Robotics departments want to teach and test automated driving without a real car. They need a four-wheel research robot that steers like a car, carries its own computer and sensors, and takes students' equipment on top. It drives through corridors, over door sills and ramps, and across campus paving that may be wet. The base must stand the wet; the upper equipment is used in the dry.

The labs supply two items. One is a lidar, 100 mm across and 100 mm high, about 1 kg, with three M4 holes on a 70 mm circle. The other is a 10.1-inch touchscreen with a VESA 75 back. The lidar needs a free level view all round. Groups must be able to remove the upper equipment and bolt their own rigs to the base with M5 screws, at any point along its length.

| Target | Limit |
|---|---|
| Output | 100 a year |
| Cost | at most €9,000 built, €5,000 special tooling |
| Length, height | at most 1,100 and 900 mm |
| Doorway | 800 mm clear, at any steering angle |
| Mass, no payload | at most 70 kg |
| Payload on top | 38 kg, also at 0.5 g sideways |
| Clear flat area for it | at least 450 x 220 mm |
| Base without upper equipment | carries 50 kg |
| Top speed | 4.8 m/s |
| Ramp, loaded | 1 in 12 |
| Turning radius, middle of rear axle | at most 1.7 m |
| Sill under one front wheel | 40 mm, all wheels on the ground |
| Ground clearance, at its lowest under load | at least 70 mm |
| Emergency stop, loaded, from top speed | at most 4 m; reachable from both sides; computer stays on |
| Supply | 24 V; 2 h at 330 W |
| Battery change | one person, no tools |

---

**What the loads come to**

I allow 57 kg for the robot: 42 kg of base and 15 kg of upper equipment. With 38 kg of payload that makes 95 kg.

- Ramp: 95 x 9.81 / 12 = 78 N, plus about 19 N of rolling drag. On a 135 mm tyre radius that is 6.5 N m at each of two driven wheels.
- Front wheel: half the weight on the front axle is 233 N a wheel. I take three times that, 700 N, for knocks. With the payload's centre 117 mm behind the middle of the wheelbase, a rear wheel carries 273 N, so 820 N in a knock. A 450 mm payload against the antennas has its centre 220 mm behind: 308 N, or 920 N in a knock.
- Payload at 0.5 g sideways: 186 N, acting at its centre, which I take as 80 mm above the deck.

**Driving past the battery**

The battery must come out without tools. The upper equipment covers the top, so the pack slides out of the tail. It then lies across the rear axle line, from 130 to 224 mm above the floor, with the axle at 135 mm.

| Rear drive | Result |
|---|---|
| One motor, differential, half-shafts | needs the battery's space |
| Direct-drive hub motors | a 2.5 N m motor is far short of 6.5 N m |
| Geared hub motors | chosen |

A 24-tooth sun drives a 96-tooth ring through three fixed planets, which gives 4 to 1. Each wheel gets 9.8 N m rated and 28 N m peak. At 4.8 m/s the wheel turns at 340 rpm and the rotor at 1,360 rpm; the motor is rated for 1,400. The shell is also the rim. Its inboard flange is a screwed cover, so the tyre slides on before the cover is fitted.

**Four wheels on an uneven floor**

Independent front suspension would need four more wishbones and two more dampers. One beam rocking on a 16 mm pivot does the job with a single joint. At 5 degrees each way the front wheels can differ by 2 x 275 x sin 5° = 48 mm. Rubber buffers steady the beam from about 1.5 degrees, and at 5 degrees it lies flat on its fork's floor. With 700 N at each tyre, the bending stress at the pivot bore is about 43 MPa, low for 6061-T6, with its yield at about 240 MPa and its fatigue strength near 95.

Rigid rear wheels would also stay on the ground, but would pass every paving joint to the computer and lidar. Double wishbones 68 mm long give 24 mm of upward travel. At the end of it the spring carries 27 x (5.5 + 16.7) = 600 N, about 460 N at the tyre; the damper's stop takes the rest of a knock. The tyre then stands 157 mm outboard of the inner pivots, which are 72 mm apart. At 920 N they push and pull with 920 x 157 / 72 = 2,000 N each, so a doubler and a rib back the tub wall there.

**Steering like a car**

The steering arms aim at the middle of the rear axle. At full lock the inner wheel stands at 23 degrees and the outer at 18, and both give a radius of 1.5 m (550 / tan 23° + 203 mm).

With a tyre's scrub acting at about 20 mm radius, turning both wheels at standstill takes 2 x 0.7 x 233 x 0.02 = 6.5 N m. The geared servo gives 11 N m through equal 55 mm levers. A knock above 22 / 0.072 = 306 N at one tyre exceeds its peak; screw heads on the knuckles then stop the steering.

**A base that takes other people's rigs**

Fixed threaded holes would dictate positions. Two slotted aluminium rails accept M5 nuts anywhere along their length. If they ended with the hatch, the nose would have no fixing, so they run on over it, 685 mm in all. Their last 44 mm overhang the tub: half of 50 kg on one tip pulls 245 x 44 / 76 = 142 N at the last screw.

The deck stands on a box of two folded panels and two end walls, with the electronics on its outer faces. The side load makes 186 x 0.337 = 63 N m at its foot. Over screw rows 60 mm apart, six M4 screws a side, that is 174 N each. Eight M5 nuts, flush in the deck in two rows 230 mm apart, hold the payload; their screws just clear one that is 220 mm wide. Button heads would stand 2.2 mm proud under it, so the deck's own screws are countersunk. Their heads are 2.5 mm deep and end in the nut holes under the 2 mm sheet. The lidar's window starts at 732 mm, above everything else on the robot and above any payload up to 160 mm high. Its bracket has the three M4 holes on a 70 mm circle, and the screen's case the VESA 75 pattern; the labs' screen must still be measured against the bezel's 239 x 159 mm opening.

**Materials and processes at 100 a year**

The tooling limit rules out a moulded nose and pressed panels.

| Pieces | Material | Process and what it asks |
|---|---|---|
| Tub, bulkheads, bumper, skid plate | S235 steel, 2 to 8 mm | laser, folding, welding; tabs locate the fork |
| Shell, hatch | DC01, 1.5 mm | laser, folding, white powder |
| Bay, deck, column, screen case | 5052-H32, 2 and 3 mm | laser, folding; reliefs at bend ends; deck countersunk |
| Beam, wishbones, uprights, mounts | 6061-T6 | milled; cutter radii in corners |
| Front rims, motor shells, covers | 6061-T6 | turned; bearing seats bored true |
| Knuckles; stub axles | S355; C45 | milled; turned |
| Gears, carriers, motor axles | 42CrMo4 | turned, milled, hobbed or broached; gears hardened |
| Nose, wheel covers, rail caps | PA12 | powder printed, no tool |
| Gaskets; diffuser | foam; acrylic | cut from sheet |

The rails are sawn from 6063-T6 extrusion and the springs coiled from spring steel. Three circuit boards are our own; motor windings, steering servo, drives, dampers, tyres, bearings, battery and the other electronics are bought.

**Power, leads and stopping**

The drives can draw 60 + 60 + 15 = 135 A; the pack bears 150 A at peak. Equipment and controls may add 15 + 3 A, which makes 153 A, so the drives' limits must be set lower. Each hub motor has one 8 mm lead, which runs through its hollow axle to a socket in the tub wall. The computer's supply bypasses the drive contactor, so it survives a stop.

Two buttons in series trip a safety relay. The hub motors brake first; after 1.5 s the contactor opens and relays short the motor phases. At 0.27 g a stop takes 1.8 s, so that delay must be longer unless the front brakes end it sooner.

**Assembly and service**

1. Weld and coat the tub; fit the servo, stop circuit, electronics tray and harness.
2. Fit the rear suspension; slide the shell on from the front; add hatch and rails.
3. Fit beam and tie rods, then nose and bumper.
4. Add knuckles, front wheels and hub motors, and the battery last, so that the base's wiring is done dead.
5. Build equipment box, column, screen and deck as units on the bench. Screw box and column to the rails, then add screen and deck.

The battery needs two quarter-turn latches and a pull. The drives lie under the hatch, and the upper equipment must come off first: one plug and eight M5 screws. Only leads join the column to the equipment box, so two people lift them off together.

**Check against the brief**

| Target | Verdict |
|---|---|
| Output, cost | not costed yet, which must be done before release; cut sheet, printed covers and bought electronics serve the aim and avoid moulds |
| Length, height | met: about 1,000 mm from a steered tyre to the hanging tail cable; 811 mm |
| Doorway | met: 644 mm straight, about 700 at full lock |
| Mass | to be weighed: estimates run from 57 to 64 kg without the front brakes |
| Payload | side load met at the box's foot screws, where 174 N is 20 MPa in an M4 thread and even mild steel yields above 200; the rails above 53 kg, the deck's nuts at 0.5 g, the plate under the box, the deck's tail overhang and body roll to be tested |
| Clear flat area | met: about 510 x 244 mm between antennas and lidar bracket, with screws and nuts flush |
| Base carries 50 kg | to be checked at the axles once the base is weighed: 92 kg in all, against 95, leaves only 3 kg for the front brakes and a heavier base; all 50 kg on the rails' tips at the nose would put (21 + 50 x 615 / 550) x 9.81 / 2 = 377 N on a front wheel, against 233, and leave a rear one only 74 N to brake with, so the front axle and the front brakes must be checked for that too |
| M5 fixing along the base | met over 685 of the shell's 716 mm, with end caps on the rest; the rails' overhang at the nose to be tested |
| Speed | met at 24 V: 1,360 of 1,400 rpm; at rated torque that takes 23.3 V, so it is to be tested with a nearly empty battery, and a faster motor winding chosen if it falls short |
| Ramp | met: 6.5 of 9.8 N m |
| Radius | met: 1.5 m |
| Sill | met: 48 mm |
| Clearance | met: about 80 mm, under the motor leads |
| Stop | distance missed on poorer grip, still to be tested: as weight shifts forward, the rear tyres give about 0.33 g and 3.5 m at a friction of 1.0, but only 0.27 g and 4.4 m at 0.7, so the front wheels need spring-applied brakes, to be sized, fitted between knuckle and spokes, and tried in the wet; a button on each side; computer stays on |
| Supply | 24 V met; running time met when new, without the front brakes: 720 Wh / 330 W = 2.2 h; a tenth of ageing uses the margin, and so would 30 W to hold the brakes off (720 / 360 = 2.0 h), so their draw must be checked; the pack needs more than 30 Ah, or the labs must agree to replace it once it no longer lasts 2 h |
| Battery change | met; the hanging tail cable may have to be held aside |
| Free lidar view | met, with payloads up to 160 mm high |
| Wet paving | to be tested; seals and gaskets provided |

Weak spots, and what must change:

- There is no friction brake, so the unpowered robot creeps on a ramp. The front brakes must hold it there too.
- The stop buttons sit only 265 mm above the floor. A radio stop in series with them must save stooping to a moving robot. Its safety receiver has to be chosen, and its aerial placed outside the steel tub.
- Cornering relies on the controller holding 0.3 g, which is 2.1 m/s at full lock. An independent check of speed against steering angle must trip the safety relay and hold the steering, which takes a steering drive with a stop input. Trials must show that it acts before the robot tips.
- The payload uses about 10 of the 24 mm of rear travel, or 12 against the antennas. The spring collars must be screwed down to win it back.
- With the 15 kg that I allow for the upper equipment, a full deck puts 53 kg on rails rated for 50. They must first be proved above 53 kg.
- A rear tyre must be deflated before its motor cover is unscrewed. A warning lasered into the cover's anodising, beside the screws, says so, as is usual on split rims.

The model that follows doesn't have the front brakes, radio stop and cornering check yet. They hold up its release, and so do the costing and the tests of the deck's nuts and of the rails, above 53 kg and at the nose.

design.py (build123d, millimetres) builds the pieces and their assembly, and ends with product, the parts list, where each made piece names the folder of its shop programs. Its other words: bodies: what moves as one, the first standing still; joins: how the copies of a body hold; joints: a tree, each at 0 in the pose drawn; stops: copies that meet at the end of a range; loops: pins that close a linkage; couples: gears, screws, belts and cables; rolls: how it runs on the floor; springs: their two ends; cables: drawn only; order: each copy with the way it comes from, and how far; show: about six seconds of the product at work; along: threaded on before the wire is fixed; bends: pressed aside as the other moves; carries: the load of its use; yearly: how many are made in a year; spec: the ratings, loads, sizes and flows of such a product; drives: what moves each axis; tools: tool points with their payload. Part 1 of 5:

FILE: design.py
"""Teaching vehicle: an Ackermann chassis with two geared hub motors, and a superstructure with screen, lidar and equipment bay.
x is forward, y left, z up; body panels are drawn in these vehicle coordinates, running gear about its own axes."""
import math

from build123d import *


X, Y, Z = Vector(1, 0, 0), Vector(0, 1, 0), Vector(0, 0, 1)
SIDES = (1, -1)  # left, right
UP = (Align.CENTER, Align.CENTER, Align.MIN)


def sin(degrees):
    return math.sin(math.radians(degrees))


def cos(degrees):
    return math.cos(math.radians(degrees))


def at(x, y, z, facing=Z, x_dir=None):
    """A place whose own z points along facing."""
    return Location(Plane((x, y, z), x_dir=x_dir, z_dir=facing))


def behind(places, depth):
    """The same places on the far face of a wall, facing the other way."""
    return [p * Pos(0, 0, -depth) * Rot(180, 0, 0) for p in places]


def raised(places, height):
    return [p * Pos(0, 0, height) for p in places]


def within(frames, places):
    return [frame * p for frame in frames for p in places]


def around(radius, count, z, start=0):
    return [Rot(0, 0, start + 360 * k / count) * Pos(radius, 0, z) for k in range(count)]


# ---------------------------------------------------------------- standard parts
CLEAR = {3: 3.4, 4: 4.5, 5: 5.5, 6: 6.6}  # clearance holes
PITCH = {3: 0.5, 4: 0.7, 5: 0.8, 6: 1, 8: 1.25, 12: 1.75}
BUTTON = {3: (5.7, 1.65, 2), 4: (7.6, 2.2, 2.5), 5: (9.5, 2.75, 3), 6: (10.5, 3.3, 4)}  # ISO 7380: head, height, key
CAP = {4: (7, 4, 3), 5: (8.5, 5, 4), 6: (10, 6, 5), 8: (13, 8, 6)}  # ISO 4762
COUNTERSUNK = {4: (8.96, 8, 2.5)}  # ISO 10642: countersink, head, key
CLINCH = {4: (5.4, 7.9, 2), 5: (6.4, 8.7, 2)}  # shank, body, height
STANDOFF = {3: 4.2, 4: 7.1}
BEARINGS = {"608": (8, 12.5, 22, 7), "6004": (20, 27, 42, 12), "6200": (10, 16.4, 30, 9), "6201": (12, 18.4, 32, 10), "6902": (15, 19.2, 28, 7)}
BUSH_FLANGE = 1
WASHER_T, THICK_WASHER_T = 1.6, 3
SEAT = 0.007  # by which the radius of an outer ring's seat is tight
CENTRE = (1.45, 2.5)  # centre hole of 60 degrees: radius, depth
KEY, KEY_SUNK, KEY_PROUD, STATOR_KEY_L, CRANK_KEY_L = 5, 3, 2.3, 12, 18  # DIN 6885
KEY_SEAT = KEY - 0.02  # P9, in the shaft
EDGE_BREAK = 0.3  # brushed onto the cut edges of panels that are too large to be tumbled

# ---------------------------------------------------------------- wheels
WHEELBASE, TRACK, TYRE_R, TYRE_W = 550, 550, 135, 90
FRONT, REAR = WHEELBASE / 2, -WHEELBASE / 2
BEAD_R, LIP_R, LIP_IN, LIP_OUT = 76.2, 86, 35, 39  # 6 inch rim for a 90/65-6 tyre, its flanges 9.8 high
HUMP, HUMP_OUT = 0.8, 28  # keeps each bead on its seat
WELL_R = 66  # the one-piece front rim's well is deeper than a flange is high: a bead lies in it while its far side is levered on
MOTOR_WELL_R, WELL_HALF, BEAD_GRIP, VALVE_D, VALVE_L = 71.5, 20, 1.8, 5, 6
SIPES = 18
BARREL_R, BARREL_MID_R, HUB_R, HUB_HALF = 75, WELL_R - 5, 22, 20
SPOKES, SPOKE_W, SPOKE_LOW, SPOKE_HIGH, SPOKE_ROOT = 6, 9, -8, 4, 24
POST_R, POST_D, LOBE_R = 50, 8, 32
MILL_R = 5.5  # inside corners left by a 10 mm cutter
CAP_R, CAP_H, CAP_WALL, CAP_SEAT = 72, 6, 2.5, 3

# ---------------------------------------------------------------- tub
SHEET, FLOOR, TUB_HALF, TAIL, TUB_FRONT = 2, 123, 105, -358, 296
TOP, SKIN = 290, 1.5
LEDGE_Z, LEDGE_HALF = TOP - SKIN - SHEET, 130
FLOOR_FRONT, CHEEK_X, CHEEK_Z = 134, 195, 198
INNER_HALF, INNER_FLOOR = TUB_HALF - SHEET, FLOOR + SHEET
BULKHEAD_X, SHELF_Z, SHELF_T = 130, 200, 4
TUNNEL_HALF, TUNNEL_TOP, TUNNEL_FRONT, FOOT_HALF, FOOT_REAR = 69, 232, -18, 90, -325
ARCH_X, DOUBLER_T, LEAD_Y = -175, 6, 83
LEAD_X, LEAD_Z, GROMMET_HOLE = -200, 225, 16
MOTOR_SOCKET_D, MOTOR_SOCKET_L, MOTOR_PLUG_L = 16, 11, 36
WINDOW_X, WINDOW_Z, WINDOW_D = 76, 244, 50  # the stop buttons are plugged in through these
BATTERY_L, BATTERY_W, BATTERY_H, BATTERY_FRONT, SLIDE_T = 316, 123, 94, -21, 5
SOCKET_Z, PLUG_W, PLUG_H, PLUG_L, PLUG_PLAY = 176, 34, 18, 20, 1.5
TRAY_Z, TRAY_REAR, TRAY_FRONT, TRAY_HALF = 240, -305, 0, 92
PANEL_X, PANEL_Z = TAIL - SHEET, 262

# ---------------------------------------------------------------- shell, rails, nose, bumper
SHOULDER, CREASE, TUCK, STRIP = (140, TOP), (180, 240), (146, 195), (158, 267.5)  # y, z of the shell's edges
BROW_X, CREASE_X, TUCK_X, STRIP_X = 356, 334, 340, -215
NOTCH_X, NOTCH_IN, NOTCH_OUT = 334, 42, 55
HATCH_REAR, HATCH_FRONT, HATCH_HALF, HATCH_LAP, HATCH_GAP = -330, 283, 92, 20, 1
FOAM = 1.5  # the hatch's gasket is so many times as thick as its gap: a third is squeezed out of it
PORT_X, PORT_L, PORT_W = -88, 36, 24
RAIL_Y, RAIL_W, RAIL_H, RAIL_REAR, RAIL_FRONT, END_CAP = 115, 40, 20, -345, 340, 15
SLOT, SLOT_LIP, SLOT_DEEP, SLOT_WIDE, RAIL_BORE, RAIL_SEAT = 6.2, 3, 9.2, 11.6, 9.5, 14.5  # slot 6 of the profile systems
VOID_Y, VOID_W, VOID_H = 13, 9, 15
STOP_X, STOP_HOLE = 112, 22.3
FACE_X, NOSE_WALL, LIGHT_Z, LIGHT_L, LIGHT_H, DIFFUSER_T = 316, 3, 271, 196, 9, 2
BUMPER_X, BUMPER_T, BUMPER_HALF, BUMPER_TOP, BUMPER_BAR, BUMPER_LOW = 407, 8, 100, 237, 222, 203
WING_L, WING_ANGLE = 89, 25
SKID_X, SKID_Z, SKID_TOP, SKID_LEAN, SKID_SWEEP = 309, 145, 182, 28, 13
ARM_Y, ARM_T, LUG_T, LUG_TOP = 75, 6, 6, 196
LUG_Y = ARM_Y - WASHER_T - LUG_T  # the arms pass the lugs with room to spare, and washers chosen to the gap go between

# ---------------------------------------------------------------- battery door
DOOR_GAP, DOOR_HALF, DOOR_LOW, DOOR_TOP = 3, 103, 126, 238
DOOR_X = PANEL_X - DOOR_GAP
MOUTH_HALF, MOUTH_LOW, MOUTH_TOP = 65, 127, 228  # as wide as the slide strips' bevels
GASKET_W, GASKET_T, DOOR_SWING = 4, 4, 135  # the open door hangs clear of the battery
TONGUE_HALF = MOUTH_HALF + 0.5 + GASKET_W
HINGE_Y, HINGE_W, LEAF_L, LEAF_T, KNUCKLE_R, LEAF_HOLE = 85, 30, 28, 1.5, 3, (20, 7)
HINGE_X, HINGE_Z = DOOR_X - SHEET - LEAF_T / 2, FLOOR - LEAF_T / 2
LATCH_Y, LATCH_Z, LATCH_D, CAM_L = 86, 212, 16, 15

# ---------------------------------------------------------------- front axle and steering
PIVOT_Z, PIVOT_D, PIVOT_BORE, PIVOT_GAP, PIVOT_T, ROCK = 152, 16, 16.1, 28, 6, 5
BEAM_T, BEAM_H, BEAM_END_H, BEAM_DROP, BEAM_KINK = PIVOT_GAP - 2 * BUSH_FLANGE - 0.5, 32, 28, 10, (130, 180)
FORK_FLOOR, FORK_HALF, KEEL_HALF = FLOOR + SHELF_T, 55, 30  # the fork is a closed box; at full rock the beam lies flat on its floor
TAB_W, TAB_H, TAB_Y, TAB_PLAY = 20, 3.5, 35, 0.2  # tabs above and below set the fork's gap
PAD, PAD_Y = (32, 24), 46  # slide pads lead a wheel's knock into the fork
KINGPIN_Y, BEAM_OVER = 203, 12.5
BEAM_EDGE = 0.5  # edge break round both faces
KNUCKLE_Z = PIVOT_Z - BEAM_DROP
JAW, EAR_T, EAR_R = BEAM_END_H / 2 + BUSH_FLANGE + 0.1, 8, 13
KINGPIN_HALF = JAW + EAR_T + 0.2
LOCK_STOP = (-22.6, -6)  # a screw head under the steering arm meets the beam 2 degrees past full lock
WEB_IN, WEB_OUT, WEB_HALF, JAW_ROOT = 19, 35, 16, 2
STEER_ARM, STEER_IN, EYE_R = 55, 20, 10  # the arms aim at the middle of the rear axle
CRANK_X, CRANK_SPREAD, CRANK_HUB_R, CRANK_HUB_H, OUTPUT_D, STEER = 165, 14, 15, 24, 14, 20
BALL_W, BALL_HOLE, ROD_END_L, ROD_THREAD = 12, 8.2, 36, 14
BALL_Z = KNUCKLE_Z + JAW + EAR_T + WASHER_T + BALL_W / 2
TIE_L, TIE_THREAD, TIE_FLATS, TIE_FLAT_L = KINGPIN_Y - STEER_IN - CRANK_SPREAD, 22, 7, 14
BUFFER_Y, BUFFER_D, BUFFER_H, BUFFER_STUD = 70, 20, 30, 18  # they bear from 1.5 degrees of rock
GEARBOX, GEARBOX_H, GEARBOX_HOLES, PILOT_D = 60, 60, 44, 30
STUB_ROOT = KINGPIN_Y + WEB_OUT - TRACK / 2  # from the wheel's middle plane

# ---------------------------------------------------------------- rear suspension
LINK, LINK_ANGLE, LINK_RISE, LINK_T, LINK_EDGE = 68, 14, 72, 18, 8
BRIDGE = (45, 55)  # the wishbone's cross bar, along the link
BLOCK_HALF, EYE_GAP, BOLT_D, BOLT_L = 40, 20, 10, 100
LEG_IN, LEG_OUT = BLOCK_HALF + BUSH_FLANGE + 0.15, BOLT_L / 2 - 0.2
AXLE_DROP, HUB_FACE, AXLE_SHOULDER = 28.5, 29, -60
UPRIGHT_LOW, WINDOW_W, WINDOW = -48, 44, (12, 61)
OUTER_Y, OUTER_Z = TRACK / 2 + AXLE_SHOULDER - HUB_FACE, TYRE_R + AXLE_DROP
INNER_Y, INNER_Z = OUTER_Y - LINK * cos(LINK_ANGLE), OUTER_Z + LINK * sin(LINK_ANGLE)
MOUNT_BACK, MOUNT_BASE, MOUNT_LOW = TUB_HALF - INNER_Y, 5, -34
DROOP, BUMP = 5, 20
DAMPER = Vector(0, INNER_Y - OUTER_Y, INNER_Z + LINK_RISE - OUTER_Z)
SPRING_D, SPRING_WIRE, SPRING_COILS, SPRING_SEAT, SPRING_L, SPRING_FREE = 34, 4.5, 6, 24, 62, 67.5  # 27 N/mm, 150 N at ride height

# ---------------------------------------------------------------- hub motor, along its axle from the wheel's middle plane
MODULE, SUN, PLANET, RING, BACKLASH = 1.25, 24, 36, 96, 0.08
ORBIT = MODULE * (SUN + PLANET) / 2
AXLE_D, AXLE_END, AXLE_BORE, AXLE_FLAT = 16, -114, 9, 6.5
COLLAR, STATOR_SEAT_D, ROTOR_AT, ROTOR_WEB = (-36, -27), 17, -13, (-2, 4)
ROTOR_LIP, ROTOR_WINDOW_D, ROTOR_WINDOW_R = 1.5, 20, 35
STACK, STATOR_R, STATOR_TEETH, MAGNETS, YOKE_R = (-25, -9), 48, 27, 30, 55
TOOTH_W, COIL_ENDS = 5, ((30, 6.6), (45, 10))  # a coil of six turns widens with its slots: radius and width at each end
GEARS, CARRIER, CARRIER_FLAT = (7, 17), (18, 25), 5.5
CARRIER_END, CARRIER_BOSS_R, CARRIER_GRIP = CARRIER[1] + 1, 9.5, 0.02  # the boss meets the 6200's inner ring only; the grip is a side
END_SHIM, POLE_RING_T = 0.3, 1.5
RING_R, ROOM_R, SPIGOT_R, PIN_D = 66, 67, 12.5, 8
COVER_BOSS, COVER_T, COVER_SCREW_R = -56, 5, 71.5
KEY_AT = (COLLAR[1] + ROTOR_AT) / 2
LEAD_HOLE_AT, LEAD_HOLE_D, LEAD_SLANT, SLEEVE_BORE, SLEEVE_L = -31, 7, 20, 6, 8.5  # one hole for the three phase wires, one for the sensors' cable
CLIP_R, CLIP_W = 3.8, 0.9  # groove for DIN 471
VALVE_R, AIRWAY_AT, AIRWAY_D = 69, 24, 2.5

# ---------------------------------------------------------------- superstructure
PLATE_T, PLATE_Z, PLATE_HALF, WAIST_HALF = 3, TOP + RAIL_H, 135, 100
BASE_Z = PLATE_Z + PLATE_T
REAR_EAR_X, FRONT_EAR_X, EAR_Y, EAR_TOP, PROBE_Y, PROBE_Z, PROBE_D = -364, 353, (78, 153), 347, 132, 329, 19
BAY_REAR, BAY_FRONT, BAY_HALF, BAY_FLANGE, BAY_SCREW_Y = -350, 115, 42, 26, 30
END_WALL_HALF, END_WALL_INSET, END_WAY_Z = 37.5, 6, 347  # two end walls close the bay into a box
DECK_Z, DECK_REAR, DECK_FRONT, DECK_HALF = 570, -515, 150, 125
SKIRT, HEM = (155, 498), (148, 481)  # y, z of the skirt's crease and of its lower edge
COLUMN_HALF, COLUMN_REAR, COLUMN_FRONT, COLUMN_LEAN, COLUMN_FOOT = 80, 170, 290, 4, 128
SPEAKER_UP, SPEAKER_D, RADAR_UP, RADAR_SLOT = 108, 52, 38, (78, 42)  # up the column's front
SCREEN_LEAN, CASE_W, CASE_H, CASE_D, CHIN = 37, 284, 194, 50, 34
GLASS, MONITOR, PICTURE, VESA = (250, 170), (238, 158), (218, 138), 75
LIDAR_X, LIDAR_Z, LIDAR_D, LIDAR_BANDS, BRACKET_HALF, BRACKET_REAR, BRACKET_BACK = 122, 711, 100, (21, 68, 11), 65, 70, 8
ROUTER_X, ROUTER, ROUTER_FEET = -470, (120, 236, 32), 6
AERIAL_Y, AERIAL_X, AERIAL_LEAN, AERIAL = (-105, -35, 35, 105), -519, 30, (20, 10, 128)

# ---------------------------------------------------------------- places
FRONT_WHEELS = [at(FRONT, s * TRACK / 2, TYRE_R, s * Y, X) for s in SIDES]
REAR_WHEELS = [at(REAR, s * TRACK / 2, TYRE_R, s * Y, -Z) for s in SIDES]  # own x points down, to the axle's flat
TYRES = [at(x, s * TRACK / 2, TYRE_R, Y, X) for x in (FRONT, REAR) for s in SIDES]
CORNERS = [Pos(REAR, 0, 0) * Rot(0, 0, turn) for turn in (0, 180)]
MOUNTS = within(CORNERS, [Pos(0, INNER_Y, INNER_Z)])
UPRIGHTS = within(CORNERS, [Pos(0, OUTER_Y, OUTER_Z)])
WISHBONES = within(CORNERS, [Pos(0, OUTER_Y, OUTER_Z) * Rot(180 - LINK_ANGLE, 0, 0), Pos(0, INNER_Y, INNER_Z + LINK_RISE) * Rot(-LINK_ANGLE, 0, 0)])
DAMPERS = within(CORNERS, [at(0, OUTER_Y, OUTER_Z, DAMPER, X)])
PIVOTS = [(y, z + rise) for y, z in ((INNER_Y, INNER_Z), (OUTER_Y, OUTER_Z)) for rise in (0, LINK_RISE)]
PIVOT_BOLTS = [at(REAR + BOLT_L / 2, s * y, z, X) for s in SIDES for y, z in PIVOTS]
LINK_BUSHES = [at(s * LEG_IN, y, 0, -s * X) for s in SIDES for y in (0, LINK)]
MOUNT_HOLES = [at(s * 28, MOUNT_BACK + MOUNT_BASE, z, Y) for s in SIDES for z in (-23, 38)]
MOUNT_SCREWS = within(MOUNTS, MOUNT_HOLES)
GRUB_HOLES = [at(0, y, UPRIGHT_LOW, -Z) for y in (2, 18)]
PLANETS = around(ORBIT, 3, 0)
COVER_HOLES = behind(around(COVER_SCREW_R, 8, -LIP_IN, 22.5), COVER_T)
CAP_HOLES = around(POST_R, 3, LIP_OUT, 60)
POST_HOLES = around(POST_R, SPOKES // 2, HUB_HALF, 360 / SPOKES)
KNUCKLES = [Pos(FRONT, s * KINGPIN_Y, KNUCKLE_Z) for s in SIDES]
KINGPIN_ENDS = [at(0, 0, s * KINGPIN_HALF, s * Z) for s in SIDES]
LOCK_STOPS = [knuckle * at(LOCK_STOP[0], s * LOCK_STOP[1], JAW, -Z) for s, knuckle in zip(SIDES, KNUCKLES)]
BALLS = [Pos(FRONT - STEER_ARM, s * y, BALL_Z) for s in SIDES for y in (CRANK_SPREAD, KINGPIN_Y - STEER_IN)]
ROD_ENDS = [ball * at(0, 0, 0, way * Y, X) for ball, way in zip(BALLS, (-1, 1, 1, -1))]
CRANK_Z = KNUCKLE_Z + JAW
CRANK_EYES = [Pos(FRONT - STEER_ARM - CRANK_X, s * CRANK_SPREAD, 0) for s in SIDES]
GEARBOX_AT = Pos(CRANK_X, 0, SHELF_Z + SHELF_T)
GEARBOX_SCREWS = [at(CRANK_X + a * GEARBOX_HOLES / 2, b * GEARBOX_HOLES / 2, SHELF_Z, -Z) for a in SIDES for b in SIDES]
BUFFERS = [at(FRONT, s * BUFFER_Y, SHELF_Z, -Z) for s in SIDES]
PADS = [at(a * BEAM_T / 2, s * PAD_Y, 1, a * X, Y) for a in SIDES for s in SIDES]
LUG_HOLES = [(303, 189), (320, 189)]
BUMPER_AT = at(BUMPER_X, 0, BUMPER_TOP, -X, -Y)
WINGS = [at(BUMPER_X, s * BUMPER_HALF, 0, (s * cos(WING_ANGLE), sin(WING_ANGLE), 0), (-sin(WING_ANGLE), s * cos(WING_ANGLE), 0)) * Pos(0, 0, -s * BUMPER_T / 2) for s in SIDES]
BUMPER_SCREWS = [at(x, s * (ARM_Y + ARM_T), z, s * Y) for s in SIDES for x, z in LUG_HOLES]
NOSE_HOLES = [at(TUB_FRONT, s * 94, z, X) for s in SIDES for z in (220, 254)]
LIGHT_HOLES = (-92, 92)
LIGHT_AT = at(FACE_X - 14, 0, LIGHT_Z, X, Y)
RAIL_HOLES = (-320, -130, 40, 220)
RAIL_SEATS = [at(x, s * RAIL_Y, TOP) for s in SIDES for x in RAIL_HOLES]
HATCH_SEATS = [at(x, s * (HATCH_HALF - HATCH_LAP / 2), TOP) for s in SIDES for x in (-300, -115, 70, 255)]
STOPS = [at(STOP_X, s * (SHOULDER[0] + CREASE[0]) / 2, (TOP + CREASE[1]) / 2, (0, s * (TOP - CREASE[1]), CREASE[0] - SHOULDER[0]), X) for s in SIDES]
MOTOR_SOCKETS = [at(LEAD_X, s * TUB_HALF, LEAD_Z, s * Y) for s in SIDES]
STOP_WINDOWS = [at(WINDOW_X, s * INNER_HALF, WINDOW_Z, -s * Y) for s in SIDES]
STOP_PLUGS = [stop * at(-19, 0, -33, -X, Y) for stop in STOPS]
RIB_GROMMET = at(REAR + SHEET / 2, LEAD_Y, 218, X)
NOSE_GROMMET = at(TUB_FRONT, -40, 240, X)
TRAY_SEATS = [at(x, s * 52, TRAY_Z + SHEET) for x in (-172, -58) for s in SIDES] + [at(TRAY_REAR + 10, 0, TRAY_Z + SHEET)]
SLIDES = [at(0, s * y, z, way, X) for y, z, ways in ((45, INNER_FLOOR, (Z, Z)), (30, TUNNEL_TOP - SHEET, (-Z, -Z)), (TUNNEL_HALF - SHEET, SOCKET_Z, (-Y, Y))) for s, way in zip(SIDES, ways)]
SOCKET_SCREWS = [at(TUNNEL_FRONT, s * 27, SOCKET_Z, -X) for s in SIDES]
HINGES = [Pos(HINGE_X, s * HINGE_Y, HINGE_Z) for s in SIDES]
FLOOR_LEAF_HOLES = [at(LEAF_HOLE[0], s * LEAF_HOLE[1], -LEAF_T / 2, -Z) for s in SIDES]
DOOR_LEAF_HOLES = [at(-LEAF_T / 2, s * LEAF_HOLE[1], LEAF_HOLE[0], -X) for s in SIDES]
LATCHES = [at(DOOR_X - SHEET, s * LATCH_Y, LATCH_Z, -X, s * Y) for s in SIDES]
TAIL_FITTINGS = {"Power button": (80, 19), "Voltmeter": (44, 28), "Charging socket": (4, 20), "Accessory breaker": (-32, 12), "Accessory socket": (-68, 20)}  # y, thread
TAIL_AT = {name: at(PANEL_X, y, PANEL_Z, -X, Y) for name, (y, _) in TAIL_FITTINGS.items()}

BAY_PLATE_SCREWS = [at(x, s * RAIL_Y, BASE_Z) for s in SIDES for x in (-290, 90)]
COLUMN_SCREWS = [at(x, s * RAIL_Y, BASE_Z + SHEET) for s in SIDES for x in (190, 250)]
SLOT_NUTS = [Pos(p.position.X, p.position.Y, PLATE_Z - SLOT_LIP) for p in BAY_PLATE_SCREWS + COLUMN_SCREWS]
BAY_HOLES, DECK_HOLES = range(-330, 96, 85), (-315, -117, 80)
BAY_SCREWS = [at(x, s * BAY_SCREW_Y, PLATE_Z, -Z) for s in SIDES for x in BAY_HOLES]
DECK_SCREWS = [at(x, s * BAY_SCREW_Y, DECK_Z) for s in SIDES for x in DECK_HOLES]
DECK_NUTS = [at(x, s * 115, DECK_Z) for s in SIDES for x in (-380, -240, -100, 40)]  # for the payload
END_WALLS = [at(x, 0, 0, way * X, way * Y) * Pos(0, 0, -SHEET) for x, way in ((BAY_FRONT, 1), (BAY_REAR, -1))]  # own y is the height
END_WALL_HOLES = [Pos(s * BAY_SCREW_Y, z, 0) for s in SIDES for z in range(330, 556, 75)]
END_WALL_SCREWS = raised(within(END_WALLS, END_WALL_HOLES), SHEET)
END_WAY = Pos(0, END_WAY_Z, 0)
PROBES = [at(x, s * PROBE_Y, PROBE_Z, way * X) for x, way in ((FRONT_EAR_X, 1), (REAR_EAR_X, -1)) for s in SIDES]
COLUMN_FACE = at(COLUMN_FRONT, 0, BASE_Z, (cos(COLUMN_LEAN), 0, sin(COLUMN_LEAN)), Y)
COLUMN_GROMMET = COLUMN_FACE * Pos(-30, 164, 0)
SCREEN = at(270, 0, 592, (cos(SCREEN_LEAN), 0, sin(SCREEN_LEAN)), Y)  # the middle of the bezel's face; own y runs up it
CASE_HOLES = [at(s * 97, y, -CASE_D, -Z) for s in SIDES for y in (20, -55)]
VESA_HOLES = [at(a * VESA / 2, b * VESA / 2, -CASE_D, -Z) for a in SIDES for b in SIDES]  # VESA 75
BRACKET_HOLES = [at(s * 40, CASE_H / 2 - SHEET, -28, -Y) for s in SIDES]
LIDAR_AT = Pos(LIDAR_X, 0, LIDAR_Z)
LIDAR_HOLES = around(35, 3, 0, 60)
ROUTER_AT = Pos(ROUTER_X, 0, DECK_Z - SHEET)
ROUTER_HOLES = [Pos(a * 25, b * 70, 0) for a in SIDES for b in SIDES]
AERIALS = [Pos(AERIAL_X, y, DECK_Z - SHEET - ROUTER_FEET) for y in AERIAL_Y]


def on_tray(x, y):
    return Pos(x, y, TRAY_Z + SHEET)


def on_floor(x, y):
    return Pos(x, y, INNER_FLOOR)


def on_bay(side, x, z):
    return at(x, side * BAY_HALF, z, side * Y, -side * X)


# Bought boxes: places, size, and the spacing of their M4 screws. Those on the tray are screwed down through their feet, so that
# each comes out through the hatch; the others have tapped bases and are held from behind their wall.
UNIT_FOOT = 3
TRAY_UNITS = {
    "Hub drive": ([on_tray(-240, s * 48) for s in SIDES], (118, 76, 30), (100, 36)),
    "Steering drive": ([on_tray(-115, 58)], (86, 56, 24), (70, 0)),
    "Drive fuses": ([on_tray(-115, 15)], (70, 24, 22), (54, 0)),
    "Contactor": ([on_tray(-26, 50)], (42, 48, 38), (28, 0)),
    "Main fuse": ([on_tray(-26, -2)], (42, 44, 24), (28, 0)),
    "Accessory relay": ([on_tray(-26, -54)], (30, 44, 28), (0, 28)),
}
FLOOR_UNITS = {
    "Stop relay": ([on_floor(80, -54)], (80, 36, 50), (64, 0)),
    "Precharge unit": ([on_floor(80, 0)], (60, 40, 25), (44, 0)),
    "Brake chopper": ([on_floor(80, 54)], (84, 40, 40), (68, 0)),
    "Charging diode": ([on_floor(10, -62)], (30, 40, 18), (0, 26)),
}
WALL_UNITS = {"Brake relay": ([at(-124, s * INNER_HALF, 165.5, -s * Y, X) for s in SIDES], (90, 70, 28), (0, 49))}
RIGHT_UNITS = {
    "Converter": ([on_bay(-1, -18, 360)], (178, 88, 48), (150, 60)),
    "Network switch": ([on_bay(-1, -286, 382)], (72, 120, 48), (0, 80)),
    "Fuse box": ([on_bay(-1, -178, 478)], (80, 62, 30), (56, 0)),
    "Terminal block": ([on_bay(-1, -150, 347)], (52, 44, 26), (32, 0)),
    "Probe controller": ([on_bay(-1, -222, 358)], (44, 36, 14), (28, 0)),
    "USB hub": ([on_bay(-1, 7, 424)], (178, 28, 48), (140, 0)),
    "CAN adapter": ([on_bay(-1, -104, 475)], (40, 66, 16), (0, 44)),
}
LEFT_UNITS = {
    "Computer": ([on_bay(1, -40, 405)], (210, 150, 58), (170, 110)),
    "Lidar interface": ([on_bay(1, -270, 400)], (90, 70, 30), (64, 0)),
}
RADAR_UNIT = {"Radar": ([Pos(COLUMN_FRONT - 22, 0, BASE_Z)], (26, 96, 66), (0, 64))}
UNITS = TRAY_UNITS | RIGHT_UNITS | LEFT_UNITS | RADAR_UNIT | FLOOR_UNITS | WALL_UNITS
UNIT_SOCKETS = {  # keyed sockets in the boxes' ends: end, y, z, width, height
    "Hub drive": [(1, -26, 15, 18, 22), (1, 0, 16, 12, 8), (1, 26, 15, 18, 22), (-1, -26, 16, 18, 14), (-1, 26, 16, 18, 14)],
    "Steering drive": [(-1, -10, 15, 12, 8), (-1, 14, 8, 12, 8), (1, 19, 12, 10, 18)],
    "Contactor": [(1, 4, 12, 14, 14), (-1, -14, 12, 12, 14), (-1, 12, 24, 16, 10)],
    "Brake relay": [(-1, 0, 17, 56, 12), (1, 0, 17, 12, 8)],
    "Stop relay": [(-1, 0, 38, 26, 10)],
    "Precharge unit": [(-1, 0, 15, 8, 8)],
    "Brake chopper": [(-1, 0, 20, 24, 10)],
    "Computer": [(1, -53, 28, 14, 10), (1, 35, 38, 14, 11), (1, 62, 22, 14, 11), (-1, 55, 28, 15, 7), (-1, 19, 38, 13, 7), (-1, -5, 28, 7, 7)],
}


def unit_holes(name):
    a, b = UNITS[name][2]
    return [Pos(x, y, 0) for x in sorted({-a / 2, a / 2}) for y in sorted({-b / 2, b / 2})]


def unit_screws(units, wall=SHEET):
    return [p for name in units for p in behind(within(UNITS[name][0], unit_holes(name)), wall)]


TRAY_UNIT_SEATS = [p for name in TRAY_UNITS for p in within(UNITS[name][0], unit_holes(name))]
BOARD_T, BOARD_LIFT, BOARD_INSET = 1.6, 8, 4.5
CONTROLLER, POWER_BOARD, LIGHT_BOARD = (96, 86), (106, 56), (196, 14)
CONTROLLER_AT = on_tray(-115, -42) * Pos(0, 0, BOARD_LIFT)
POWER_BOARD_AT = on_bay(-1, 10, 496) * Pos(0, 0, BOARD_LIFT)
CONTROLLER_PLUGS = {"supply": (41, 26), "coil": (41, 13), "left stop": (41, 0), "right stop": (41, -13), "light": (41, -26), "receiver": (22, -36),
                    "voltmeter": (-41, 10), "button": (-41, -2), "host": (-41, -14), "drives": (-41, -26)}
POWER_TERMINALS = {"input": (-24, -22), "hub": (3, -22), "radar": (30, -22), "switch": (-33, 22), "computer": (-11, 22), "lidar": (11, 22), "screen": (33, 22)}
LIGHT_PLUG = -42
SUPPLY_PITCH = 3.96  # the controller's supply plug, JST VH


def board_holes(size):
    return [Pos(a * (size[0] / 2 - BOARD_INSET), b * (size[1] / 2 - BOARD_INSET), 0) for a in SIDES for b in SIDES]


CONTROLLER_SEATS = within([CONTROLLER_AT], board_holes(CONTROLLER))
POWER_BOARD_SEATS = within([POWER_BOARD_AT], board_holes(POWER_BOARD))


# ================================================================ features
def drill(d, depth, places):
    with Locations(*places):
        Hole(d / 2, depth)


def both(points):
    """An outline that is symmetric in y, from its left half."""
    return [*points, *flipped(points)[::-1]]


def flipped(points):
    return [(p[0], -p[1], *p[2:]) for p in points]


def pair(*panels):
    return [*panels, *map(flipped, panels)]


def outline(points):
    """A flat face through corners (x, y, z), or (x, y, z, radius) where they are rounded."""
    face = Face(Wire.make_polygon([p[:3] for p in points]))
    for p in points:
        if len(p) > 3:
            face = face.fillet_2d(p[3], [min(face.vertices(), key=lambda v: (Vector(v) - Vector(p[:3])).length)])
    return face


def shared_edge(first, second):
    """The stretch along which two panels meet, and how far the edge of each runs on past its ends."""
    for a, b in zip(first, first[1:] + first[:1]):
        u = (b - a).normalized()
        for c, d in zip(second, second[1:] + second[:1]):
            if max((c - a).cross(u).length, (d - a).cross(u).length) < 1e-4:
                spans = [(0, (b - a).length), sorted(((c - a).dot(u), (d - a).dot(u)))]
                start, end = max(s[0] for s in spans), min(s[1] for s in spans)
                if end - start > 1:
                    return a + u * start, u, end - start, [(start - s[0], s[1] - end) for s in spans]


def folded(t, r, metal, *panels):
    """Sheet of thickness t from the panels of one of its faces, bent at inside radius r wherever a panel meets an earlier one.
    metal: the side of the first panel on which the sheet lies. A flange that ends inside an edge gets its relief."""
    corners = [[Vector(p[:3]) for p in panel] for panel in panels]
    faces, sides, bends = [outline(panel) for panel in panels], [Vector(metal)], []
    for k in range(1, len(panels)):
        j, (start, u, length, overruns) = next((j, found) for j in range(k) if (found := shared_edge(corners[j], corners[k])))
        ways = [faces[i].normal_at().cross(u) for i in (j, k)]
        ways = [w if outline(panels[i]).is_inside(start + u * length / 2 + w * 0.2) else -w for i, w in zip((j, k), ways)]
        angle, hinge, inward = (-ways[0]).get_angle(ways[1]), ways[1].cross(ways[0]).normalized(), ways[1].dot(sides[j]) > 0
        setback = (r + t * inward) * math.tan(math.radians(angle / 2))
        low, high = 0, length
        for i, w, overrun in zip((j, k), ways, overruns):
            def patch(a, b, depth):
                return Face(Wire.make_polygon([start + u * s + w * d for s, d in ((a, -1), (b, -1), (b, depth), (a, depth))]))
            reach = [rest + 4 * setback if rest < 2 * (r + t) + 1 else 0 for rest in overrun]
            reliefs = [patch(a, b, setback + t) for (a, b), free in zip(((-1.5 * t, 0), (length, length + 1.5 * t)), reach) if not free]
            faces[i] = max(faces[i].cut(patch(-reach[0], length + reach[1], setback), *reliefs).faces(), key=lambda f: f.area)
            along = [(Vector(v) - start).dot(u) for v in faces[i].vertices() if abs((Vector(v) - start).dot(w) - setback) < 1e-4]
            low, high = max(low, min(along)), min(high, max(along))
        root = start + ways[0] * setback
        section = Face(Wire.make_polygon([root + u * s + sides[j] * d for s, d in ((low, 0), (high, 0), (high, t), (low, t))]))
        bends.append(Solid.revolve(section, angle, Axis(root + sides[j] * (r + t if inward else -r), hinge)))
        sides.append(sides[j].rotate(Axis((0, 0, 0), hinge), angle))
    flats = [Solid.extrude(face, side * t) for face, side in zip(faces, sides)]
    return flats[0].fuse(*flats[1:], *bends, tol=1e-4).clean().solid() if bends else flats[0]


def break_cut_edges(sheet, size):
    """Bevels the outline and the openings of a flat or folded sheet, on both of its faces, but for the nooks at the ends of its bends.
    Size 0 leaves it as it is cut."""
    if not size:
        return
    beside, bevels = {}, []
    for face in sheet.faces():
        for edge in face.edges():
            beside.setdefault(edge, []).append(face)
    skin = list(sheet.faces().sort_by(SortBy.AREA)[-2:])
    for face in skin:
        for edge in face.edges():
            other = next(f for f in beside[edge] if f != face)
            corner, up, out = edge @ 0, face.normal_at(edge @ 0), other.normal_at(edge @ 0)
            if up.dot(out) > 0.999:  # on through a bend
                skin += [other] * (other not in skin)
            elif edge.length > 1:
                wedge = outline([tuple(corner + (up * a + out * b) * size) for a, b in ((0.5, 0.5), (0.5, -1.5), (-1.5, 0.5))])
                bevels.append(Solid.sweep(wedge, edge))
    add(bevels, mode=Mode.SUBTRACT)


def chamfered(profile):
    """The corners (r, z) of a turned profile; a third number breaks that corner by so much."""
    points = []
    for before, p, after in zip(profile[-1:] + profile[:-1], profile, profile[1:] + profile[:1]):
        here = Vector(p[:2])
        points += [tuple(here + (Vector(q[:2]) - here).normalized() * p[2])[:2] for q in (before, after)] if len(p) > 2 else [p]
    return points


def turn(profile, mode=Mode.ADD):
    """Revolves a profile about z."""
    revolve(outline([(r, 0, z) for r, z in chamfered(profile)]), Axis.Z, mode=mode)


def ring(inner, outer, low, high):
    return [(inner, low), (outer, low), (outer, high), (inner, high)]


def prism(points, by, mode=Mode.ADD):
    extrude(outline(points), amount=Vector(by).length, dir=by, mode=mode)


def block(xs, ys, zs, radius=0, mode=Mode.ADD):
    """A box between limits, its upright edges rounded."""
    corners = [(xs[a], ys[b], zs[0], radius)[:4 if radius else 3] for a, b in ((0, 0), (1, 0), (1, 1), (0, 1))]
    prism(corners, Z * (zs[1] - zs[0]), mode)


def centred(size):
    return -size / 2, size / 2


def hexagon(across, low, high, mode=Mode.ADD):
    prism([(across / 2 / cos(30) * cos(60 * k), across / 2 / cos(30) * sin(60 * k), low) for k in range(6)], Z * (high - low), mode)


def tooth_form(teeth, root, tip, thicker, z):
    """Involute teeth of 20 degrees between two radii, one of them centred on +x."""
    pitch = MODULE * teeth / 2
    base, involute = pitch * cos(20), lambda a: math.tan(a) - a

    def flank(r, k, side):
        half = (math.pi * MODULE / 2 + thicker) / (2 * pitch) + involute(math.radians(20)) - involute(math.acos(min(base / r, 1)))
        return Vector(r, 0, z).rotate(Axis.Z, 360 * k / teeth + side * math.degrees(half))

    edges, start = [], max(root, base)
    for k in range(teeth):
        for side in SIDES:
            edges.append(Edge.make_three_point_arc(*[flank(r, k, side) for r in (start, (start + tip) / 2, tip)]))
            if root < base:
                edges.append(Edge.make_line(flank(root, k, side), flank(base, k, side)))
        edges += [Edge.make_line(flank(tip, k, -1), flank(tip, k, 1)), Edge.make_line(flank(root, k, 1), flank(root, k + 1, -1))]
    return Face(Wire(edges))


def spur(teeth, z):
    return tooth_form(teeth, MODULE * (teeth / 2 - 1.25), MODULE * (teeth / 2 + 1), -BACKLASH, z)


def ring_gaps(z):
    return tooth_form(RING, MODULE * (RING / 2 - 0.85), MODULE * (RING / 2 + 1.25), BACKLASH, z)


# ================================================================ welded tub
def make_tub(edge_break=EDGE_BREAK):
    with BuildPart() as tub:
        wall = [(x, TUB_HALF, z) for x, z in ((TAIL, FLOOR), (FLOOR_FRONT, FLOOR), (CHEEK_X, CHEEK_Z), (TUB_FRONT, CHEEK_Z), (TUB_FRONT, LEDGE_Z), (TAIL, LEDGE_Z))]
        ledge = [wall[-1], wall[-2], (TUB_FRONT, LEDGE_HALF, LEDGE_Z, 3), (TAIL, LEDGE_HALF, LEDGE_Z, 3)]
        add(folded(SHEET, SHEET, Z, both(wall[:2]), *pair(wall, ledge)))
        break_cut_edges(tub.part, edge_break)
        drill(CLINCH[5][0], SHEET + SKIN, RAIL_SEATS)
        drill(CLEAR[6], MOUNT_BASE + SHEET, MOUNT_SCREWS)
        drill(CLEAR[4], SHEET, unit_screws(FLOOR_UNITS | WALL_UNITS))
        drill(CLINCH[4][0], LEAF_T + SHEET, within(HINGES, FLOOR_LEAF_HOLES))
        drill(MOTOR_SOCKET_D + 0.3, SHEET, MOTOR_SOCKETS)
        drill(WINDOW_D, SHEET, STOP_WINDOWS)
    return tub.part


def cross_wall(x, top):
    """A wall across the tub, its lower corners clear of the tub's bends."""
    return both([(x, INNER_HALF - 3, INNER_FLOOR), (x, INNER_HALF, INNER_FLOOR + 3), (x, INNER_HALF, top)])


def make_steering_bulkhead():
    with BuildPart() as wall:
        prism(cross_wall(BULKHEAD_X, SHELF_Z), X * SHEET)
    return wall.part


def make_socket_bulkhead():
    with BuildPart() as wall:
        prism(cross_wall(TUNNEL_FRONT, TUNNEL_TOP), X * SHEET)
        prism(both([(TUNNEL_FRONT, PLUG_W / 2 + 2, SOCKET_Z + s * (PLUG_H / 2 + 2), 3) for s in SIDES]), X * SHEET, Mode.SUBTRACT)
        drill(CLEAR[4], SHEET, SOCKET_SCREWS)
    return wall.part


def make_front_bulkhead():
    with BuildPart() as wall:
        prism(both([(TUB_FRONT, INNER_HALF, z) for z in (SHELF_Z + SHELF_T, LEDGE_Z - SHEET)]), -X * SHEET)
        drill(CLINCH[4][0], SHEET, NOSE_HOLES)
        drill(GROMMET_HOLE, SHEET, [NOSE_GROMMET])
    return wall.part


def tab_slots(z, widths):
    """For the tabs of the rear and the front pivot plate, which bear on the slots' inner edges."""
    for way, width in zip((-1, 1), widths):
        for s in SIDES:
            block([FRONT + way * (PIVOT_GAP / 2 + x) for x in (0, width)], [s * TAB_Y + y for y in centred(TAB_W + TAB_PLAY)], (z, z + SHELF_T), mode=Mode.SUBTRACT)


def make_steering_plate():
    with BuildPart() as plate:
        block((BULKHEAD_X - 5, TUB_FRONT), centred(2 * INNER_HALF), (SHELF_Z, SHELF_Z + SHELF_T))
        drill(PILOT_D + 0.3, SHELF_T, [GEARBOX_AT])
        drill(CLEAR[5], SHELF_T, GEARBOX_SCREWS)
        drill(CLEAR[6], SHELF_T, BUFFERS)
        tab_slots(SHELF_Z, (PIVOT_T + TAB_PLAY, PIVOT_T + 2))
    return plate.part


def make_pivot_plate():
    with BuildPart() as plate:
        prism(both([(0, 96, SHELF_Z), (0, 96, 186, 5), (0, FORK_HALF, FORK_FLOOR)]), X * PIVOT_T)
        for s in SIDES:
            block((0, PIVOT_T), [s * TAB_Y + y for y in centred(TAB_W)], (FORK_FLOOR - TAB_H, SHELF_Z + TAB_H))
        drill(PIVOT_BORE, PIVOT_T, [at(0, 0, PIVOT_Z, X)])
    return plate.part


def make_fork_floor():
    with BuildPart() as floor:
        block([FRONT + x for x in centred(PIVOT_GAP + 2 * PIVOT_T)], centred(2 * FORK_HALF), (FLOOR, FORK_FLOOR), 2)
        tab_slots(FLOOR, (PIVOT_T, PIVOT_T))
    return floor.part


def make_bumper_lug():
    root = FRONT + PIVOT_GAP / 2 + PIVOT_T
    with BuildPart() as lug:
        prism([(root, 0, 170), (311, 0, 170, 3), (327, 0, 187, 3), (327, 0, LUG_TOP, 2), (root, 0, LUG_TOP)], Y * LUG_T)
        drill(6, LUG_T, [at(x, 0, z, Y) for x, z in LUG_HOLES])  # M6
    return lug.part


def make_mount_doubler():
    with BuildPart() as doubler:
        prism([(REAR + x, INNER_HALF, INNER_Z + z, 5) for x, z in ((-BLOCK_HALF, -45), (BLOCK_HALF, -45), (BLOCK_HALF, LINK_RISE + 10), (-BLOCK_HALF, LINK_RISE + 10))], -Y * DOUBLER_T)
        drill(6, 20, MOUNT_SCREWS[:4])  # M6
    return doubler.part


def make_mount_rib():  # ties a doubler to the battery tunnel
    with BuildPart() as rib:
        prism([(REAR - SHEET / 2, y, z) for y, z in ((TUNNEL_HALF, 136), (INNER_HALF - DOUBLER_T, 136), (INNER_HALF - DOUBLER_T, 236), (TUNNEL_HALF, 236))], X * SHEET)
        drill(GROMMET_HOLE, SHEET, [RIB_GROMMET])
    return rib.part


def make_battery_tunnel():
    low = INNER_FLOOR + SHEET
    with BuildPart() as tunnel:
        wall = [(x, TUNNEL_HALF, z) for x, z in ((TAIL, TUNNEL_TOP), (TUNNEL_FRONT, TUNNEL_TOP), (TUNNEL_FRONT, low), (FOOT_REAR, low), (FOOT_REAR - 10, low + 10), (TAIL, low + 10))]
        foot = [wall[3], wall[2], (TUNNEL_FRONT, FOOT_HALF, low, 3), (FOOT_REAR, FOOT_HALF, low, 3)]
        add(folded(SHEET, SHEET, -Z, both(wall[:2]), *pair(wall, foot)))
        drill(STANDOFF[4], 15, TRAY_SEATS)
    return tunnel.part


def make_tail_panel():
    with BuildPart() as panel:
        prism(both([(PANEL_X, TUB_HALF, FLOOR, 4), (PANEL_X, TUB_HALF, LEDGE_Z + SHEET)]), X * SHEET)
        prism(both([(PANEL_X, MOUTH_HALF, z, 2) for z in (MOUTH_LOW, MOUTH_TOP)]), X * SHEET, Mode.SUBTRACT)
        for s in SIDES:  # the latches' cams pass here when they point down
            with BuildSketch(Plane.YZ.offset(PANEL_X)):
                with Locations((s * LATCH_Y, LATCH_Z - 5)):
                    SlotCenterToCenter(12, LATCH_D + 2, rotation=90)
            extrude(amount=SHEET, mode=Mode.SUBTRACT)
        for name, (_, thread) in TAIL_FITTINGS.items():
            drill(thread + 0.3, SHEET, [TAIL_AT[name]])
    return panel.part


def shell_section(x, inset):
    """The left half of the shell's section, so far inside its outer face."""
    edge = [Vector(p) for p in ((0, TOP), SHOULDER, CREASE, TUCK, (0, TUCK[1]))]
    normals = [(b - a).normalized().cross(Z) for a, b in zip(edge, edge[1:])]
    return [(x, *tuple(p + (m + n) * inset / (1 + m.dot(n)))[:2]) for p, m, n in zip(edge[1:], normals, normals[1:])]


def make_arch_plate():
    shoulder, crease, tuck = shell_section(0, SKIN + 1.5)
    with BuildPart() as plate:
        prism([(0, TUB_HALF, tuck[2]), (*tuck, 4), (*crease, 4), (0, shoulder[1], LEDGE_Z), (0, TUB_HALF + 3, LEDGE_Z), (0, TUB_HALF, LEDGE_Z - 3)], X * SHEET)
    return plate.part


# ================================================================ shell, hatch, rails
def hatch_outline(z, inset):
    return both([(x, HATCH_HALF - inset, z, 6 + inset / 2) for x in (HATCH_REAR + inset, HATCH_FRONT - inset)])

def make_shell(edge_break=EDGE_BREAK):
    with BuildPart() as shell:
        top = both([(PANEL_X, *SHOULDER), (BROW_X, *SHOULDER), (BROW_X, NOTCH_OUT, TOP, 3), (NOTCH_X, NOTCH_IN, TOP, 3)])
        flank = [(PANEL_X, *SHOULDER), (BROW_X, *SHOULDER), (CREASE_X, *CREASE), (ARCH_X, *CREASE), (STRIP_X, *STRIP, 5), (PANEL_X, *STRIP, 3)]
        under = [(ARCH_X, *CREASE), (CREASE_X, *CREASE), (TUCK_X, *TUCK), (ARCH_X, *TUCK)]
        sill = [(ARCH_X, *TUCK), (TUCK_X, *TUCK), (TUCK_X, TUB_HALF + 1, TUCK[1], 3), (ARCH_X, TUB_HALF + 1, TUCK[1], 3)]
        add(folded(SKIN, 4, -Z, top, *pair(flank, under, sill)))
        prism(hatch_outline(TOP, HATCH_LAP), -Z * SKIN, Mode.SUBTRACT)
        break_cut_edges(shell.part, edge_break)
        drill(CLINCH[4][0], SKIN, HATCH_SEATS)
        drill(CLEAR[6], SKIN, RAIL_SEATS)
        drill(STOP_HOLE, SKIN, STOPS)
    return shell.part


def make_hatch(edge_break=EDGE_BREAK):
    with BuildPart() as hatch:
        prism(hatch_outline(TOP + HATCH_GAP, 0), Z * SKIN)
        break_cut_edges(hatch.part, edge_break)
        block((PORT_X - PORT_L / 2, PORT_X + PORT_L / 2), centred(PORT_W), (TOP, TOP + 5), 3, Mode.SUBTRACT)
        drill(CLEAR[4], 5, HATCH_SEATS)
    return hatch.part


def make_hatch_gasket():
    with BuildPart() as gasket:
        prism(hatch_outline(TOP, 1), Z * FOAM * HATCH_GAP)
        prism(hatch_outline(TOP, HATCH_LAP - 1), Z * FOAM * HATCH_GAP, Mode.SUBTRACT)
        drill(10, FOAM * HATCH_GAP, HATCH_SEATS)  # for the washers that the hatch is screwed down on
    return gasket.part


def make_cable_port():
    with BuildPart() as port:
        block(centred(PORT_L + 8), centred(PORT_W + 8), (0, 3), 4)
        block(centred(PORT_L), centred(PORT_W), (-SKIN, 0), 3)
        block(centred(PORT_L + 1.2), centred(PORT_W + 1.2), (-SKIN - 1.5, -SKIN), 3)
        block(centred(PORT_L - 4), centred(PORT_W - 4), (-SKIN - 0.5, 3), 2, Mode.SUBTRACT)
    return port.part


def rail_section(x):
    slot = [(SLOT / 2, RAIL_H, 0.5), (SLOT / 2, RAIL_H - SLOT_LIP, 0.4), (SLOT_WIDE / 2, RAIL_H - SLOT_LIP, 0.4), (SLOT_WIDE / 2, RAIL_H - SLOT_DEEP, 0.5)]
    return both([(x, *p) for p in [(RAIL_W / 2, 0, 1.5), (RAIL_W / 2, RAIL_H, 1.5), *slot]])


def rail_voids(x, play=0):
    return [[(x, s * VOID_Y + a * (VOID_W / 2 - play), RAIL_H / 2 + b * (VOID_H / 2 - play), 2) for a, b in ((-1, -1), (1, -1), (1, 1), (-1, 1))] for s in SIDES]


def make_rail():
    with BuildPart() as rail:
        prism(rail_section(RAIL_REAR), X * (RAIL_FRONT - RAIL_REAR))
        for void in rail_voids(RAIL_REAR):
            prism(void, X * (RAIL_FRONT - RAIL_REAR), Mode.SUBTRACT)
        drill(CLEAR[5], RAIL_H, [Pos(x, 0, 0) for x in RAIL_HOLES])
        drill(RAIL_BORE, RAIL_SEAT, [Pos(x, 0, RAIL_H) for x in RAIL_HOLES])
    return rail.part


def make_rail_cap():
    low, high, half = 0.3, RAIL_H - 0.5, RAIL_W / 2
    with BuildPart() as cap:
        loft([outline(both([(0, half + 3, low), (END_CAP, half + 3, low, 3)])), outline(both([(0, half + 1, high), (END_CAP - 4, half + 1, high, 3)]))], ruled=True)
        block((0, 5), centred(SLOT), (high - 4, high), mode=Mode.SUBTRACT)
        drill(6, 5, [Pos(END_CAP / 3 + 0.5, s * half / 2, high) for s in SIDES])
        for plug in rail_voids(0, 0.15):
            prism(plug, -X * 10)
    return cap.part


# ================================================================ nose and bumper
def make_nose():
    shoulder, crease, tuck = shell_section(TUB_FRONT, SKIN + 0.6)
    back, grille = FACE_X - NOSE_WALL, 331
    with BuildPart() as nose:
        prism(both([(*shoulder, 3), (*crease, 3), (*tuck, 3)]), X * 70)
        prism(both([(*p, 2) for p in shell_section(TUB_FRONT, SKIN + 4.5)]), X * 70, Mode.SUBTRACT)
        with BuildPart() as face:  # sunk in the middle, swept forward at the sides
            plan = [(FACE_X, 118, TUCK[1]), (CREASE_X - 3, CREASE[0], TUCK[1]), (CREASE_X - 6, CREASE[0], TUCK[1]), (back, 118, TUCK[1])]
            prism(both(plan), Z * (TOP - TUCK[1]))
            for s in SIDES:
                for k in range(4):  # slanted ribs beside the grille
                    y = 104 + 9 * k
                    prism([(back + 1, s * (y + a), z) for a, z in ((0, 262), (4, 262), (26, 202), (22, 202))], X * (5 + 2 * k))
                for tip, reach in ((153, 9), (164, 14)):  # chevrons in the cheeks
                    chevron = ((tip, 0), (tip - 0.8 * reach, reach), (tip - 0.8 * reach - 3, reach), (tip - 3, 0), (tip - 0.6 * reach - 3, -reach), (tip - 0.6 * reach, -reach))
                    prism([(FACE_X - 1 + (y - 118) * (CREASE_X - 3 - FACE_X) / (CREASE[0] - 118), s * y, CREASE[1] + z) for y, z in chevron], X * 2.5)
            prism(both(shell_section(TUB_FRONT, SKIN + 3)), X * 70, Mode.INTERSECT)
        loft([outline(both([(FACE_X, 86, 203), (FACE_X, 64, 263)])), outline(both([(grille, 74, 203), (grille, 56, 243)]))], ruled=True)
        loft([outline(both([(back, 82, 206), (back, 62, 261)])), outline(both([(grille - 3, 71, 206), (grille - 3, 54, 241)]))], ruled=True, mode=Mode.SUBTRACT)
        for k in range(-8, 9):  # the grille's ribs
            prism([(x, 6.5 * k - 1.5, z) for x, z in ((FACE_X - 1, 263), (FACE_X + 1.5, 263.5), (grille + 1, 244.5), (grille - 1, 243))], Y * 3)
        prism([(x, -200, z) for x, z in ((BROW_X + 3, TOP), (CREASE_X + 3, CREASE[1]), (TUCK_X + 3, TUCK[1]), (400, TUCK[1]), (400, TOP))], Y * 400, Mode.SUBTRACT)
        prism(both([(NOTCH_X + 7, NOTCH_IN - 3, 280), (BROW_X + 7, NOTCH_OUT - 3, 280)]), Z * 10, Mode.SUBTRACT)
        with Locations(*NOSE_HOLES):
            Cylinder(6.5, FACE_X - TUB_FRONT, align=UP)
        drill(CLEAR[4], 30, NOSE_HOLES)
        drill(8.5, 16, raised(NOSE_HOLES, 20))
        prism(both([(back, LIGHT_L / 2 - 10, LIGHT_Z + s * (LIGHT_H / 2 - 1.2)) for s in SIDES]), X * NOSE_WALL, Mode.SUBTRACT)
        prism(both([(FACE_X - 1.5, LIGHT_L / 2 + 0.2, LIGHT_Z + s * (LIGHT_H / 2 + 0.2)) for s in SIDES]), X * 2, Mode.SUBTRACT)  # the diffuser's seat
        posts = [LIGHT_AT * Pos(x, 0, BOARD_T) for x in LIGHT_HOLES]
        with Locations(*posts):
            Cylinder(3.5, back - LIGHT_AT.position.X - BOARD_T, align=UP)
        drill(2.4, 8.6, posts)
    return nose.part


def make_diffuser():
    with BuildPart() as diffuser:
        block(centred(LIGHT_L), centred(LIGHT_H), (0, DIFFUSER_T), 0.5)
    return diffuser.part


def make_bumper():
    """The middle bar, its front face on z = 0 and its top on y = 0; its ends are mitred for the wings."""
    low, mitre = BUMPER_LOW - BUMPER_TOP, BUMPER_T * sin(WING_ANGLE) / cos(WING_ANGLE)
    half = [(BUMPER_HALF, 0, 0), (BUMPER_HALF, low, 0), (88, low, 0, 2), (80, BUMPER_BAR - BUMPER_TOP, 0, 3)]
    with BuildPart() as bumper:
        prism([*half, *[(-p[0], *p[1:]) for p in half[::-1]]], Z * BUMPER_T)
        for s in SIDES:
            prism([(s * x, 0, z) for x, z in ((BUMPER_HALF, 0), (BUMPER_HALF, BUMPER_T), (BUMPER_HALF - mitre, BUMPER_T))], Y * low, Mode.SUBTRACT)
    return bumper.part
